**Sterile rack of 96 filter tips, 300 µL, for liquid-handling robots**

**Who and why**
- Clinical and research labs, which need clean tips ready to load by hand. Everything is used once.

**Volume and cost**
- 200,000 packs a year, one rack in each. A cheap product.

**Tips**
- 300 µL of liquid below an aerosol filter; water and ethanol, 4 to 40 °C.
- Length 59.8 mm, as set in the robot.
- Fits the CO-RE stud with its expanding O-ring: mouth Ø6.77; stop 5.1 below the rim; guide bore Ø5.8 below that, to 8.0 deep; ring groove R0.6, 0.2 deep, 2.1 above the stop.
- Reaches the bottom of wells 3.3 wide and 11.5 deep.

**On the robot**
- 12 × 8 tips at 9.0 mm pitch (ANSI/SLAS 4), for 8- and 96-channel heads.
- Each channel presses with 5 N. Tip heights may then differ by 0.45 mm at most.
- The carrier is a frame with an opening of 109.5 × 81.4 mm and a lip 2.5 thick, free underneath.
- The rack stays in against 15 N of lift. It goes in and comes off by hand, without tools, with 30 N at most.
- A code of 35 × 5 mm is readable on a short side.

**Pack**
- At most 185 × 135 × 75 mm and 120 g.
- Tips are visible unopened, and stay in place when the pack is turned over.
- Opens by gloved hand with under 20 N, and shows that it was opened.
- Travels by air freight.
- Electron-beam sterilised (ISO 11137); sterile barrier to ISO 11607; five years at room temperature.

**Our means**
- A medical-disposables plant with a toolroom, plastics processing, converting, assembly and clean packing. Outside suppliers cover machined and pressed metal, springs, films, papers, porous media and print.

# The design

**What presses on what**

Two loads matter. A 96-channel head puts 96 × 5 = 480 N on the rack while the carrier supports it only round the opening, and the tips must stay level within 0.45 mm. The other load is a hand: it opens the pack, lifts the rack, clips it in and later frees it. Volumes are 200,000 packs and 19.2 million tips a year, so the tip must be simple to mould and nothing may need hand work.

**Box or tub**

My first thought is a moulded box with a hinged lid, inside a pouch. With walls 60 mm high and 1.2 mm thick round a 124 × 85 rack, walls and floor weigh about 38 g. A formed tub weighs about 22 g. With its hinged lid and the pouch, the box takes the pack past 120 g, and the robot needs none of it because the carrier holds the rack. So the rack is an open tray, and a thin clear tub with a peel lid is the sterile barrier.

**Room for 300 µL in a slim point**

The tip is medical PP, which stands water and ethanol. The orifice is Ø0.4 in a Ø1.0 point. One straight bore from there to the filter would hold about 331 µL, and 300 µL would stand under 2 mm below the filter. I make the end cone steeper instead: Ø1.0 outside grows to Ø3.9 in 19.2 mm, then a shallow cone runs up to Ø6.9. The room below the filter becomes 58 + 349 = 407 µL, and 300 µL stops about 6 mm short of the filter. At 11.5 mm up, the tip is Ø2.74, so it enters the 3.3 mm well.

The filter is a bought plug of sintered hydrophobic PE, Ø5.5 × 4.5. Its seat tapers from Ø5.38 to Ø5.30, a press of 0.12 to 0.20, and ends on a 0.15 ledge. Its top lies 8.7 below the rim, clear of the guide bore.

The collar is Ø8.3, which leaves 0.7 between neighbours. It is solid for 6 mm, past the stud's stop. For the last 2 mm I use six ribs, 1 mm wide; a solid ring there would make a wall of 1.2 mm beside a cone wall of about 0.5. The ribs bear about 0.5 mm wide on the rack, 2.8 mm² in all, so 5 N gives 1.8 MPa.

I mould the tips in a 64-cavity tool, about 300,000 shots a year. Everything tapers except the ring groove. That strips off the core by stretching the mouth 0.2 / 3.4, about 6%, so the mould parts at the rim and leaves the collar free to stretch.

**Keeping 96 tips level**

The rack is white PP, injection moulded. Its deck is 1.5 mm thick, with Ø7.0 holes broken to Ø7.2 at the top.

I take one 9 mm strip of deck, less its holes, with its cross rib: 40 N spread over 81.4 mm, E = 1400 MPa. With ribs 6 mm deep, I is about 67 mm⁴ and the sag is 5FL³/384EI = 3.0 mm. With ribs 15.5 mm deep, I is about 620 mm⁴ and the sag is 0.3 mm. A solid plate as stiff would be about 12 mm thick and some 18 g heavier, which breaks the mass limit. So there is a grid of ribs, 1.1 mm at the deck, with one cell round each tip. It is 15.5 deep in the middle and slopes up to 6 at the edge, where bending is small. The slopes also lead the rack into the carrier. Short ties carry most of the cross ribs on into the side skirts.

The rib block is 109.1 long and the skirts are 81.0 apart outside, so the rack has 0.2 of play a side in the opening. The deck, 124 × 85, lands on the carrier, 1.8 wide along the sides.

**A latch with somewhere to bend**

The catch must sit 2.7 below the deck, just under the lip. A straight finger hung from the deck has only those 2.7 mm to bend in. At 1.5 thick and 1.1 of travel, its strain is 3tδ/2L² = 34%, where a PP snap can take about 6%. So each latch is a hairpin: a post rises from the deck, turns over at rim height and comes down as a leg. With 10.7 mm from crown to catch, the same sum gives 2.2%, and the post bends too.

The hooks stand 1.3 beyond the skirts and catch 1.1 under the lip, or 0.9 on one side if the rack sits across. A 25° ramp pushes them in. A finger pad stands 1.8 proud, above the carrier. Two hooks sit beside the pad and none beneath it, so steel can reach each from above or below and the mould needs no slides. Squeezed too far, the leg stops on the post's foot.

**The tub and its peel corner**

The tub is clear PETG, thermoformed over a raised tool with 3° of draft. A 1.0 mm sheet stretches to about 2.2 times the flange's area, so it averages 0.45 mm. I draw the wall at 0.4.

The rack's skirts stand on a ledge, and its deck has about 0.4 of play a side in the step above. Two corners of deck and step are cut off at the A1 end, so the rack goes in one way round. The latches reach 1.5 below the ledge, into a pocket on each long side. Notches at the ends leave about 14 mm for a finger beside the rim. The points hang 2.2 above the floor and the rims lie 1.4 below the lid.

The flange is 165 × 120, with at least 9 mm of flat seal even at the notches. It is cut back under one corner of the lid, which leaves 11 mm of loose paper to pinch.

For the lid, a film would seal in the air. In a freight hold at 75 kPa, 0.025 MPa on about 11,200 mm² pushes it up with some 280 N. Medical paper breathes and still stops germs. I take 0.2 mm paper with a heat-seal coat, die cut. Peeling splits the coat, which cannot seal again. At a usual 4 N for 15 mm, the longest peel line of 57 mm needs 15 N.

**Putting it together**

1. Stick the barcode label, 40 × 6.5 die-cut paper, on the end of the rack's rim.
2. Press the filters into the tips in a steel nest, so that the rack bears none of that force.
3. Drop the tips into the rack.
4. Lower the rack into the tub, seal the lid and irradiate.

**Against the brief**

- 96 tips at 9.0 pitch, length 59.8: met.
- Stud sizes: met at the groove, the stop and the foot of the guide bore. I set the Ø5.8 at that foot, and draft opens the bore to Ø5.85 at the stop. With Ø5.8 at the stop, the foot would narrow to Ø5.75 and miss the size asked. The same draft narrows the mouth from Ø6.77 at the groove to Ø6.73 at the stop. The extra 0.05 and the missing 0.04 are to be tested on a stud before release.
- 300 µL: met, 407 below the filter.
- Wells: met, about 0.28 a side when centred.
- Water and ethanol, 4 to 40 °C: met by the choice of PP and PE.
- Level within 0.45: to be tested. I estimate 0.39 of sag in the middle and 0.03 at the corners, which leaves only 0.09 for warp. A PP moulding this long usually warps more, so the ribs must go deeper than 15.5 in the middle before steel is cut.
- Carrier fit: as drawn, 109.1 × 81.0 enters 109.5 × 81.4. Whether moulded racks stay within that 0.4 isn't shown; the spread of PP's shrinkage has to be worked out. With 0.2 of play a side, I also want a gauge tried in a carrier before steel is cut.
- Holding against 15 N: to be tested; estimate over 20 N.
- Hand force up to 30 N: to be tested. I estimate 10 to 25 N to clip in, depending on friction, and up to 17 N to pinch.
- Barcode: met for room, on a 40 × 6.5 label; reading it is to be tested.
- Pack size: met, 165 × 120 × 64 against 185 × 135 × 75.
- Mass: met, 106 g against 120. A tub averaging 0.5 mm would add under 6 g.
- Visible tips: met, through the clear tub. Turned over: met, since tips can rise only 1.4 mm and hang 51.8 deep.
- Opening under 20 N: to be tested; 15 N worked. Shows opening: met by the split coat.
- Air freight: met by the breathing lid; the seal itself is to be tested.
- Sterility and five years: to be tested. The filter's grip will relax with time, and the tub's thinnest places, perhaps 0.3 mm, need a look. The electron beam makes ordinary PP brittle over the years, so tips and rack need a radiation-stabilised grade, still to be chosen, and the latches must be bent after ageing.
- Cheap: not costed; material, tools and machine time have to be priced first.

design.py (build123d, millimetres) builds the pieces and their assembly, and ends with product, the parts list, where each made piece names the folder of its shop programs. Its other words: bodies: what moves as one, the first standing still; joins: how the copies of a body hold; joints: a tree, each at 0 in the pose drawn; after: joints that move first; holds_by: the pair that keeps a setting, or hand, or load; lifts_off: kept on by its weight, or free to be pulled out; stops: copies that meet at the end of a range; order: each copy with the way it comes from, and how far; show: about six seconds of the product at work; comes_out: pulls right out; flexes: a piece that bends as the hinge; limbs: a latch, tab or flap that bends as part of its piece; yearly: how many are made in a year; spec: the ratings, loads, sizes and flows of such a product.

FILE: design.py
"""Sterile blister pack of 96 robotic filter tips, 300 µL."""
from math import radians, tan

from build123d import *


PITCH, COLUMNS, ROWS = 9, 12, 8
DRAFT = 0.5  # of tip and rack

# Tip; depths count from its rim. The mouth has the sizes of the robot's CO-RE stud, which grips by an expanding O-ring.
TIP_L, POINT_D, ORIFICE_D, CONE_D = 59.8, 1.0, 0.4, 6.9
KNEE_Z, KNEE_H, KNEE_D, KNEE_STEP, KNEE_BORE = 19.2, 0.8, 3.9, 0.1, 3.1
COLLAR_D, COLLAR_H = 8.3, 8.0
TIP_RIBS, TIP_RIB_W, TIP_RIB_H = 6, 1.0, 2.0  # the tip hangs by these ribs
MOUTH_D, LEAD_H, LEAD_W = 6.77, 0.6, 0.3  # the bore is at this size at the groove
STOP_DEPTH, GUIDE_D, GUIDE_LEAD = 5.1, 5.8, 0.1  # the stud lands on this shoulder; the guide bore is at its size at the foot
GROOVE_R, GROOVE_DEEP, GROOVE_ABOVE_STOP, GROOVE_BLEND = 0.6, 0.2, 2.1, 0.4  # the O-ring seals here
FILTER_D, FILTER_H, FILTER_DEPTH, FILTER_CHAMFER = 5.5, 4.5, 8.7, 0.1
FILTER_PRESS, FILTER_LEDGE = 0.2, 0.15  # the seat tapers down to this press, and ends on a ledge

# Tub, outside sizes; step and well are measured at the ledge.
TUB_H, TUB_WALL, TUB_DRAFT, EDGE_R = 63.8, 0.4, 3, 1  # the formed sheet thins unevenly; the wall is drawn even
FLANGE_L, FLANGE_W, FLANGE_R = 165, 120, 12
PEEL_CORNER, PEEL_R = 23, 5  # the flange is cut back, so that one corner of the lid can be pinched
LEDGE_Z, STEP_L, STEP_W, STEP_R, STEP_KEY = 46, 125, 86, 2.5, 7
NOTCH_W, NOTCH_OUT = 8, 8.5  # finger room at each end
POCKET_TOP, POCKET_FLOOR, POCKET_DEEP = 18, 10, 5  # clears each latch
WELL_L, WELL_W, WELL_R, FLOOR_R = 115, 74, 7, 4

LID_T = 0.2  # medical paper, heat-sealed over the flange's whole width

# Rack; heights count from the underside of its deck.
DECK_L, DECK_W, DECK_T, DECK_R, DECK_KEY = 124, 85, 1.5, 2, 7  # its edge is the seat on the robot's carrier
GRIP_W, GRIP_IN = 20, 4.5  # the deck is cut back for a finger at each end
RIM_L, RIM_W, RIM_T, RIM_H, RIM_R = 114, 81, 1.4, 9.5, 3
HOLE_D, HOLE_LEAD_D = 7.0, 7.2  # the tip's own cone leads it in
RIB_T, RIB_H, TIE_H, TIE_CELLS = 1.1, 6, 5, 4  # the cross ribs run on into the skirts as ties
BELLY_L, BELLY_W, BELLY_TOP_W, BELLY_H = 92, 56, 69, 15.5  # the ribs deepen to bear a 96-channel head, 96 x 5 N
CELL_R, ROOT_R = 0.8, 0.4  # inside corners
SKIRT_L, SKIRT_H, SKIRT_CHAMFER, SKIRT_GAP = 94, 6.5, 2, 14
SKIRT_LEAD = 0.8  # leads into the carrier
LATCH_W, LATCH_DRAFT = 12, 3
POST_Y, SPRING_T, CROWN_R = 36.2, 1.5, 0.5  # each latch is a hairpin spring
HOOK_OUT, HOOK_LAND, HOOK_RAMP, FOOT_T = 1.3, 0.4, 25, 0.5  # the hooks stand out beyond the skirts
PAD_W, PAD_Z, PAD_H, PAD_OUT, PAD_R = 5, 1, 3, 1.8, 0.5  # the finger lands on this pad, partway down the leg

# The robot's deck carrier is its maker's own frame, no microplate nest. Its opening, 109.5 x 81.4, takes the end ribs and the skirts
# with 0.2 of play a side. The deck lies on it, 1.8 wide along the sides, and the hooks reach 1.1 under its lip.
CARRIER_LIP, CATCH_PLAY = 2.5, 0.2

LABEL_L, LABEL_H, LABEL_T, LABEL_R = 40, 6.5, 0.1, 1  # barcode label

LEAN = tan(radians(DRAFT))
RACK_Z = LEDGE_Z + TUB_WALL + SKIRT_H
TIP_Z = RACK_Z + DECK_T + COLLAR_H - TIP_L
FILTER_Z = TIP_L - FILTER_DEPTH - FILTER_H
GRID_L, GRID_W = COLUMNS * PITCH + RIB_T, ROWS * PITCH + RIB_T
CATCH_Z = -CARRIER_LIP - CATCH_PLAY
LEG_H = HOOK_LAND + (HOOK_OUT + SPRING_T - FOOT_T) / tan(radians(HOOK_RAMP)) - CATCH_Z
HOLES = [(PITCH * (i - (COLUMNS - 1) / 2), PITCH * ((ROWS - 1) / 2 - j)) for i in range(COLUMNS) for j in range(ROWS)]
BASE = (Align.CENTER, Align.CENTER, Align.MIN)


def tip_bore():
    """The room inside a tip, from the orifice to the rim. It widens all the way; only the groove strips off the core."""
    seat, guide, mouth = (FILTER_D - FILTER_PRESS) / 2, GUIDE_D / 2 + LEAN * (COLLAR_H - STOP_DEPTH), MOUTH_D / 2
    stop = TIP_L - STOP_DEPTH
    groove = stop + GROOVE_ABOVE_STOP
    with BuildPart() as bore:
        with BuildSketch(Plane.XZ) as section:
            Polygon((0, 0), (ORIFICE_D / 2, 0), (KNEE_BORE / 2, KNEE_Z + KNEE_H),
                    (seat - FILTER_LEDGE, FILTER_Z), (seat, FILTER_Z), (seat + LEAN * FILTER_H, FILTER_Z + FILTER_H),
                    (guide - LEAN * (COLLAR_H - STOP_DEPTH), TIP_L - COLLAR_H), (guide, stop - 2 * GUIDE_LEAD),
                    (guide + GUIDE_LEAD, stop), (mouth - LEAN * GROOVE_ABOVE_STOP, stop),
                    (mouth + LEAN * (TIP_L - LEAD_H - groove), TIP_L - LEAD_H), (mouth + LEAD_W, TIP_L), (0, TIP_L), align=None)
            with Locations((mouth + GROOVE_DEEP - GROOVE_R, groove)):
                Circle(GROOVE_R)
            fillet(section.vertices().sort_by_distance((mouth, groove))[:2], GROOVE_BLEND)
        revolve(axis=Axis.Z)
    return bore.part


def make_tip():
    band = TIP_L - COLLAR_H + TIP_RIB_H
    foot = COLLAR_D / 2 - LEAN * (TIP_L - band)
    with BuildPart() as tip:
        with BuildSketch(Plane.XZ):
            Polygon((0, 0), (POINT_D / 2, 0), (KNEE_D / 2, KNEE_Z), (KNEE_D / 2 + KNEE_STEP, KNEE_Z + KNEE_H),
                    (CONE_D / 2, band), (foot, band), (COLLAR_D / 2, TIP_L), (0, TIP_L), align=None)
        revolve(axis=Axis.Z)
        with BuildSketch(Plane.XY.offset(band)):
            with PolarLocations(foot, TIP_RIBS):
                Rectangle(foot, TIP_RIB_W)
            Circle(foot, mode=Mode.INTERSECT)
        extrude(amount=-TIP_RIB_H, taper=DRAFT)
        add(tip_bore(), mode=Mode.SUBTRACT)
    return tip.part


def make_filter():
    """Sintered, hydrophobic PE, at its free size: it passes air and stops aerosols."""
    with BuildPart() as plug:
        Cylinder(FILTER_D / 2, FILTER_H, align=BASE)
        chamfer(plug.edges().filter_by(GeomType.CIRCLE), FILTER_CHAMFER)
    return plug.part


def cell(width, depth):
    """The room between two cross ribs, under the deck."""
    with BuildPart() as room:
        with BuildSketch():
            RectangleRounded(PITCH - RIB_T, width, CELL_R)
        extrude(amount=-depth, taper=-DRAFT)
        fillet(room.edges().group_by(Axis.Z)[-1], ROOT_R)
    return room.part


def skirt():
    """Half of one side's skirt. It centres the rack in the carrier, and stands on the tub's ledge."""
    with BuildPart() as wall:
        with BuildSketch(), Locations((SKIRT_GAP / 2, RIM_W / 2)):
            Rectangle((SKIRT_L - SKIRT_GAP) / 2, RIM_T, align=(Align.MIN, Align.MAX))
        extrude(amount=-SKIRT_H, taper=DRAFT)
        chamfer(wall.edges().group_by(Axis.Z)[0].sort_by(Axis.X)[-1], SKIRT_CHAMFER)
        foot = wall.faces().sort_by(Axis.Z)[0]
        chamfer(foot.edges().sort_by(Axis.Y)[-1], SKIRT_LEAD, 2 * SKIRT_LEAD, reference=foot)
    return wall.part


def latch_face():
    """A latch's outline seen from outside: widest at the deck, where the mould parts."""
    half, slope = LATCH_W / 2, tan(radians(LATCH_DRAFT))
    with BuildPart() as outline:
        with BuildSketch(Plane.XZ):
            Polygon((0, -LEG_H), (half - slope * LEG_H, -LEG_H), (half, 0), (half - slope * RIM_H, RIM_H), (0, RIM_H), align=None)
            mirror(about=Plane.YZ)
        extrude(amount=-DECK_W)
    return outline.part


def pad_window():
    """The room under a finger pad. It parts the hook in two, so that the mould needs no slide."""
    depth, high = PAD_OUT + LEAN * RIM_H, LEG_H + PAD_Z
    flare = 2 * high * tan(radians(LATCH_DRAFT))
    with BuildPart() as room:
        with BuildSketch(Plane.XY.offset(-LEG_H)), Locations((0, RIM_W / 2 + PAD_OUT - depth / 2)):
            Rectangle(PAD_W + flare, depth + flare)
        extrude(amount=high, taper=LATCH_DRAFT)
    return room.part


def latch():
    """A post on the deck bends over into a leg with a pad and outward hooks. Pinched, the leg stops on the post's foot."""
    face, under = RIM_W / 2, RIM_H - SPRING_T
    post, leg = POST_Y + SPRING_T, face - SPRING_T
    with BuildPart() as hairpin:
        with BuildSketch(Plane.YZ) as section:
            Polygon((POST_Y, 0), (post, 0), (post + LEAN * under, under), (leg - LEAN * (under + LEG_H), under), (leg, -LEG_H),
                    (leg + FOOT_T, -LEG_H), (face + HOOK_OUT, CATCH_Z - HOOK_LAND), (face + HOOK_OUT, CATCH_Z), (face, CATCH_Z),
                    (face - LEAN * (RIM_H - CATCH_Z), RIM_H), (POST_Y + LEAN * RIM_H, RIM_H), align=None)
            fillet(section.vertices().group_by(Axis.Y)[-2], CROWN_R)
            fillet(section.vertices().group_by(Axis.Y)[-1], CROWN_R + SPRING_T)
        extrude(amount=LATCH_W, both=True)
        add(latch_face(), mode=Mode.INTERSECT)
        # Pad
        with BuildSketch(Plane.XY.offset(PAD_Z)), Locations((0, face + PAD_OUT)):
            Rectangle(PAD_W, PAD_OUT + SPRING_T / 2, align=(Align.CENTER, Align.MAX))
        extrude(amount=PAD_H, taper=LATCH_DRAFT)
        fillet(hairpin.faces(Select.LAST).sort_by(Axis.Y)[-1].edges().sort_by(Axis.Z)[-1], PAD_R)
        add(pad_window(), mode=Mode.SUBTRACT)
    return hairpin.part


def make_rack():
    with BuildPart() as rack:
        # Deck; two cut corners key the A1 end
        with BuildSketch() as plan:
            Rectangle(DECK_L, DECK_W)
            chamfer(plan.vertices().group_by(Axis.X)[0], DECK_KEY)
            with PolarLocations((DECK_L - GRIP_IN) / 2, 2):
                Trapezoid(GRIP_W + 2 * GRIP_IN, GRIP_IN, 45, rotation=90, mode=Mode.SUBTRACT)
            fillet(plan.vertices(), DECK_R)
        extrude(amount=DECK_T, taper=DRAFT)
        # Rim
        with BuildSketch(Plane.XY.offset(DECK_T)) as rim:
            RectangleRounded(RIM_L, RIM_W, RIM_R)
        extrude(amount=RIM_H - DECK_T, taper=DRAFT)
        with BuildSketch(Plane.XY.offset(DECK_T)):
            offset(rim.sketch, -RIM_T)
        extrude(amount=RIM_H, taper=-DRAFT, mode=Mode.SUBTRACT)
        margin, floor = rack.faces().filter_by(Plane.XY).group_by(Axis.Z)[1].sort_by(SortBy.AREA)
        fillet(margin.inner_wires()[0].edges() + floor.edges(), ROOT_R)
        # Underneath, a block for the ribs; its belly's sloping ends lead it into the carrier
        with BuildSketch():
            RectangleRounded(GRID_L, GRID_W, CELL_R + RIB_T)
        extrude(amount=-RIB_H, taper=DRAFT)
        fillet(rack.faces().filter_by(Plane.XY).sort_by(Axis.Z)[1].inner_wires()[0].edges(), ROOT_R)
        with BuildSketch(Plane.XY.offset(-RIB_H)):
            Rectangle(GRID_L - 2 * LEAN * RIB_H, BELLY_TOP_W)
        with BuildSketch(Plane.XY.offset(-BELLY_H)):
            Rectangle(BELLY_L, BELLY_W)
        loft()
        # Skirts, tied to the block
        with PolarLocations(0, 2):
            add([skirt(), skirt().mirror(Plane.YZ)])
        roots = rack.edges().filter_by(Axis.X).filter_by_position(Axis.Z, -0.01, 0.01)
        fillet(roots.filter_by(lambda edge: abs(abs(edge.center().Y) + RIM_T - RIM_W / 2) < 0.01), ROOT_R)
        ties, gap = GridLocations((TIE_CELLS + 2) * PITCH, 0, 2, 1), RIM_W / 2 - RIM_T - GRID_W / 2
        with BuildSketch(), Locations(ties.locations):
            Rectangle(TIE_CELLS * PITCH + RIB_T, RIM_W - RIM_T)
        extrude(amount=-TIE_H, taper=DRAFT)
        with Locations(ties.locations), GridLocations(PITCH, GRID_W + gap, TIE_CELLS, 2):
            add(cell(gap, TIE_H), mode=Mode.SUBTRACT)
        # One cell and one hole for each tip
        with Locations(HOLES):
            add(cell(PITCH - RIB_T, BELLY_H), mode=Mode.SUBTRACT)
        with Locations((0, 0, DECK_T)), Locations(HOLES):
            CounterSinkHole(HOLE_D / 2, HOLE_LEAD_D / 2, depth=DECK_T, counter_sink_angle=60)
        # In each long side a gap with a latch
        with BuildSketch(), PolarLocations(POST_Y + SPRING_T - ROOT_R + PITCH / 2, 2, start_angle=90):
            Rectangle(PITCH, SKIRT_GAP)
        extrude(amount=RIM_H, taper=-DRAFT, mode=Mode.SUBTRACT)
        with PolarLocations(0, 2):
            add(latch())
    return rack.part


def flange_plan():
    with BuildSketch() as plan:
        Rectangle(FLANGE_L, FLANGE_W)
        fillet(plan.vertices().sort_by_distance((FLANGE_L, FLANGE_W))[1:], FLANGE_R)
        chamfer(plan.vertices().sort_by_distance((FLANGE_L, FLANGE_W))[0], PEEL_CORNER)
        fillet(plan.vertices().sort_by_distance((FLANGE_L, FLANGE_W))[:2], PEEL_R)
    return plan.sketch


def tub_form(inset=0):
    """The tub as a solid, with a slab on its flange; inset by the wall, it is the room inside."""
    ledge, flange = LEDGE_Z + inset, TUB_H - TUB_WALL + inset
    with BuildPart() as form:
        # Step, with keyed corners and finger notches
        with BuildSketch(Plane.XY.offset(ledge - POCKET_DEEP)) as plan:
            Rectangle(STEP_L, STEP_W)
            chamfer(plan.vertices().group_by(Axis.X)[0], STEP_KEY)
            with PolarLocations((STEP_L + NOTCH_OUT) / 2, 2):
                Trapezoid(NOTCH_W + 2 * NOTCH_OUT, NOTCH_OUT, 45, rotation=-90)
            fillet(plan.vertices(), STEP_R)
            offset(amount=-inset - POCKET_DEEP * tan(radians(TUB_DRAFT)))
        extrude(amount=flange - ledge + POCKET_DEEP, taper=-TUB_DRAFT)
        # Ledge, which dips into the latch pockets
        top, floor = (POCKET_TOP - inset) / 2, (POCKET_FLOOR - inset) / 2
        with BuildSketch(Plane.XZ.shift_origin((0, 0, ledge))) as under:
            Rectangle(FLANGE_L, 2 * POCKET_DEEP, align=(Align.CENTER, Align.MAX))
            Polygon((-top, 0), (-floor, -POCKET_DEEP), (floor, -POCKET_DEEP), (top, 0), align=None, mode=Mode.SUBTRACT)
            fillet(under.vertices().group_by(Axis.Y)[1], STEP_R - inset)
            fillet(under.vertices().group_by(Axis.Y)[-1].sort_by(Axis.X)[1:3], STEP_R + inset)
        extrude(amount=FLANGE_W, both=True, mode=Mode.SUBTRACT)
        fillet(form.edges(Select.NEW), EDGE_R - inset)
        # Well
        with BuildSketch(Plane.XY.offset(ledge)):
            RectangleRounded(WELL_L - 2 * inset, WELL_W - 2 * inset, WELL_R - inset)
        extrude(amount=-LEDGE_Z, taper=TUB_DRAFT)
        fillet(form.edges(Select.NEW), EDGE_R + inset)
        fillet(form.edges().group_by(Axis.Z)[0], FLOOR_R - inset)
        # Flange
        with BuildSketch(Plane.XY.offset(flange)):
            add(flange_plan())
        extrude(amount=TUB_WALL)
        fillet(form.faces().filter_by(Plane.XY).sort_by(Axis.Z)[-2].inner_wires()[0].edges(), EDGE_R + inset)
    return form.part


def make_tub():
    with BuildPart() as tub:
        add(tub_form())
        add(tub_form(TUB_WALL), mode=Mode.SUBTRACT)
    return tub.part


def make_lid():
    with BuildPart() as lid:
        with BuildSketch():
            RectangleRounded(FLANGE_L, FLANGE_W, FLANGE_R)
        extrude(amount=LID_T)
    return lid.part


def make_label():
    with BuildPart() as label:
        with BuildSketch():
            RectangleRounded(LABEL_L, LABEL_H, LABEL_R)
        extrude(amount=LABEL_T)
    return label.part


if __name__ == "__main__":
    tip, plug = make_tip(), make_filter()
    rack_end = Location((RIM_L / 2, 0, RACK_Z + DECK_T), (0, -DRAFT, 0)) * Plane.YZ.location
    assembly = Compound(children=[
        Location() * make_tub(),  # Tub-1
        Location((0, 0, RACK_Z)) * make_rack(),  # Rack-1
        rack_end * Location((0, (RIM_H - DECK_T) / 2, 0)) * make_label(),  # Label-1
        *[Location((x, y, TIP_Z)) * tip for x, y in HOLES],  # Tip
        *[Location((x, y, TIP_Z + FILTER_Z)) * plug for x, y in HOLES],  # Filter
        Location((0, 0, TUB_H)) * make_lid(),  # Lid-1
    ])

TIPS = [f"Tip-{n + 1}" for n in range(len(HOLES))]
FILTERS = [f"Filter-{n + 1}" for n in range(len(HOLES))]
PICKED = [f"{row}1" for row in "ABCDEFGH"]  # the column that an eight-channel head takes first
UP, PEEL, LIFT, CLIP, PICK, PINCH = [0, 0, 1], 150, 65, 5.5, 60, 8  # travels of lid, rack, hook, tip and latch
LATCHES = {"front latch": -1, "rear latch": 1}
CROWN_Y, LEG_Y, LEG_ROOT = (POST_Y + RIM_W / 2) / 2, RIM_W / 2 - SPRING_T, RIM_H - SPRING_T - CROWN_R
PEEL_X, PEEL_Y = (FLANGE_L - FLANGE_R) / 2, (FLANGE_W - FLANGE_R) / 2  # in a corner of the lid
DECK_GRIP = [RIM_L / 2, 0, RACK_Z]  # in the notches a hand pinches the rim's ends; a slim fingertip hooks under the deck here
A1_COLLAR = [*HOLES[0], TIP_Z + TIP_L - STOP_DEPTH / 2]

product = {
    "name": "Blister pack of 96 robotic filter tips, 300 µL",
    "yearly": 200000,
    "pieces": {
        "Tub": {"folder": "tub", "material": "PETG", "finish": "clear"},
        "Rack": {"folder": "rack", "material": "PP", "finish": "white plastic"},
        "Label": {"folder": "label", "material": "card", "finish": "white paper"},  # self-adhesive label paper
        "Tip": {"folder": "tip", "material": "PP medical", "finish": "translucent white plastic"},
        "Filter": {"bought": "porous PE pipette tip filter 5.5 x 4.5", "material": "HDPE", "finish": "white plastic", "grams": 0.057},
        "Lid": {"folder": "lid", "material": "card", "finish": "white paper"},  # coated medical paper
    },
    "bodies": {
        "tub": ["Tub-1"],
        "lid": ["Lid-1"],
        "rack": ["Rack-1", "Label-1", *TIPS[ROWS:], *FILTERS[ROWS:]],
        **{f"tip {place}": [tip, plug] for place, tip, plug in zip(PICKED, TIPS, FILTERS)},
    },
    "joins": [
        ["Lid-1", "Tub-1", "glue"],  # heat-sealed by the lid's peelable coat
        ["Label-1", "Rack-1", "glue"],  # self-adhesive
        *[[tip, "Rack-1", "rests"] for tip in TIPS[ROWS:]],  # these lift out just as the first column does
        *[[plug, tip, "press"] for plug, tip in zip(FILTERS, TIPS)],
    ],
    "joints": [
        {"name": "peel", "type": "hinge", "on": "tub", "moves": "lid", "at": [-PEEL_X, -PEEL_Y, TUB_H + LID_T],
         "axis": [1, -1, 0], "range": [0, PEEL], "flexes": "Lid-1", "holds_by": "hand"},
        {"name": "lift", "type": "slide", "on": "tub", "moves": "rack", "at": [0, 0, RACK_Z], "axis": UP,
         "range": [0, LIFT], "comes_out": True, "holds_by": "hand", "after": {"peel": PEEL}},
        # The robot takes tips with the rack clipped into its deck carrier, which is no part of the pack
        *[{"name": f"pick {place}", "type": "slide", "on": "rack", "moves": f"tip {place}", "at": [x, y, RACK_Z], "axis": UP,
           "range": [0, PICK], "comes_out": True, "lifts_off": True, "after": {"peel": PEEL}} for place, (x, y) in zip(PICKED, HOLES)],
    ],
    "stops": [{"joint": "lift", "at": 0, "between": ["Rack-1", "Tub-1"]},
              *[{"joint": f"pick {place}", "at": 0, "between": [tip, "Rack-1"]} for place, tip in zip(PICKED, TIPS)]],
    "limbs": [
        {"name": name, "of": "Rack-1", "at": [0, side * LEG_Y, RACK_Z + LEG_ROOT], "axis": [-side, 0, 0], "range": [0, PINCH],
         "box": [[-(LATCH_W + SKIRT_GAP) / 4, min(side * CROWN_Y, side * DECK_W), -LEG_H - 1],
                 [(LATCH_W + SKIRT_GAP) / 4, max(side * CROWN_Y, side * DECK_W), LEG_ROOT]],
         "after": {"peel": PEEL, "lift": LIFT}} for name, side in LATCHES.items()],
    "order": [
        {"put": ["Tub-1"]},
        {"group": "loaded rack", "steps": [
            {"put": ["Rack-1"]},
            {"put": ["Label-1"], "from": [1, 0, 0], "travel": 10},
            # The filters are pressed in while the tips stand in a steel nest, so that the rack bears none of it
            {"group": "filter tips", "steps": [{"put": TIPS}, {"put": FILTERS, "from": UP, "travel": 20}]},
            {"put": ["@filter tips"], "from": UP, "travel": PICK}]},
        {"put": ["@loaded rack"], "from": UP, "travel": LIFT},
        {"put": ["Lid-1"], "from": UP, "travel": 10},
    ],
    "show": [
        {"move": {"peel": PEEL}, "seconds": 1.8},
        {"move": {"lift": LIFT}, "seconds": 1.5},
        {"move": dict.fromkeys(LATCHES, PINCH), "seconds": 0.5},
        {"move": dict.fromkeys(LATCHES, 0), "seconds": 0.5},
        {"move": {f"pick {place}": PICK for place in PICKED}, "seconds": 1.7},
    ],
    "spec": {
        "size": [FLANGE_L, FLANGE_W, TUB_H + LID_T],
        "grams": 106,
        "mates": [["Rack-1", "pitch 9"], ["Tip-1", "pitch 9"]],
        "wetted": ["Tip-1"],
        "meets": ["water", "ethanol"],
        "range_c": [4, 40],
        # Liquid rises to below the filter; the air above it goes on through the filter's pores to the robot
        "flows": [{"of": "water", "in": [*HOLES[0], TIP_Z + 1], "out": [*HOLES[0], TIP_Z + FILTER_Z - 1], "bore": ORIFICE_D}],
        "loads": [{"on": tip, "newtons": 5, "way": [0, 0, -1]} for tip in TIPS[5 * ROWS:6 * ROWS]],  # eight channels couple in mid-rack; a 96-channel head bears on the carrier, never on the tub
        "acts": [
            {"act": "seal peel", "joint": "peel", "from": 0, "to": PEEL, "grip": "Lid-1", "hold": "Tub-1",
             "at": [PEEL_X, PEEL_Y, TUB_H + LID_T], "by": ["adhesive"],
             "curve": [[0, 0], [3, 8.5], [10, 13.5], [75, 11.5], [140, 15], [PEEL, 5]],
             "source": "worked from a usual 4 N for 15 mm: the slanted peel line crosses 32 mm of seal at the start, then 43 to 57"},
            {"act": "lift", "joint": "lift", "from": 0, "to": LIFT, "grip": "Rack-1", "hold": "Tub-1",
             "at": DECK_GRIP, "by": [], "curve": [[0, 0.8], [LIFT, 0.8]], "source": "worked: its weight"},
            {"act": "clip rack into carrier", "mate": "deck carrier", "from": 0, "to": CLIP, "grip": "Rack-1",
             "at": [(RIM_L - RIM_T) / 2, 0, RACK_Z + RIM_H], "by": list(LATCHES),
             "curve": [[0, 0], [2.4, 15], [2.8, 3.5], [5.2, 3.5], [5.3, 0], [CLIP, 15]],
             "source": "worked: each latch gives 4.4 N/mm over 1.1 mm of bite, on its ramp with friction 0.25; the deck lands last"},
            {"act": "couple tip", "mate": "robot stud with expanding O-ring", "from": 0, "to": STOP_DEPTH, "grip": "Tip-1",
             "hold": "Rack-1", "at": A1_COLLAR, "by": ["the robot's O-ring and release sleeve"],
             "curve": [[0, 0], [2, 0.5], [5, 1], [STOP_DEPTH, 5]], "source": "guessed: the sources say only that it is low"},
            {"act": "draw tip from rack", "joint": "pick A1", "from": 0, "to": PICK, "grip": "Tip-1", "hold": "Rack-1",
             "at": A1_COLLAR, "by": [], "curve": [[0, 0.005], [PICK, 0.005]], "source": "worked: its weight"},
            {"act": "release tip", "mate": "robot stud with expanding O-ring", "from": 0, "to": STOP_DEPTH, "grip": "Tip-1",
             "at": A1_COLLAR, "by": ["the robot's O-ring"],
             "curve": [[0, 0], [0.5, 2], [1.2, 0.3], [STOP_DEPTH, 0]], "source": "guessed: the sources say only that it is low"},
            *[{"act": f"pinch {name}", "joint": name, "from": 0, "to": PINCH, "grip": name, "hold": "Rack-1", "by": [name],
               "at": [0, side * (RIM_W / 2 + PAD_OUT), RACK_Z + PAD_Z + PAD_H / 2],
               "curve": [[0, 0], [PINCH, 17]], "source": "worked: bending of the hairpin; the hooks are free at 12 N"}
              for name, side in LATCHES.items()],
        ],
    },
}
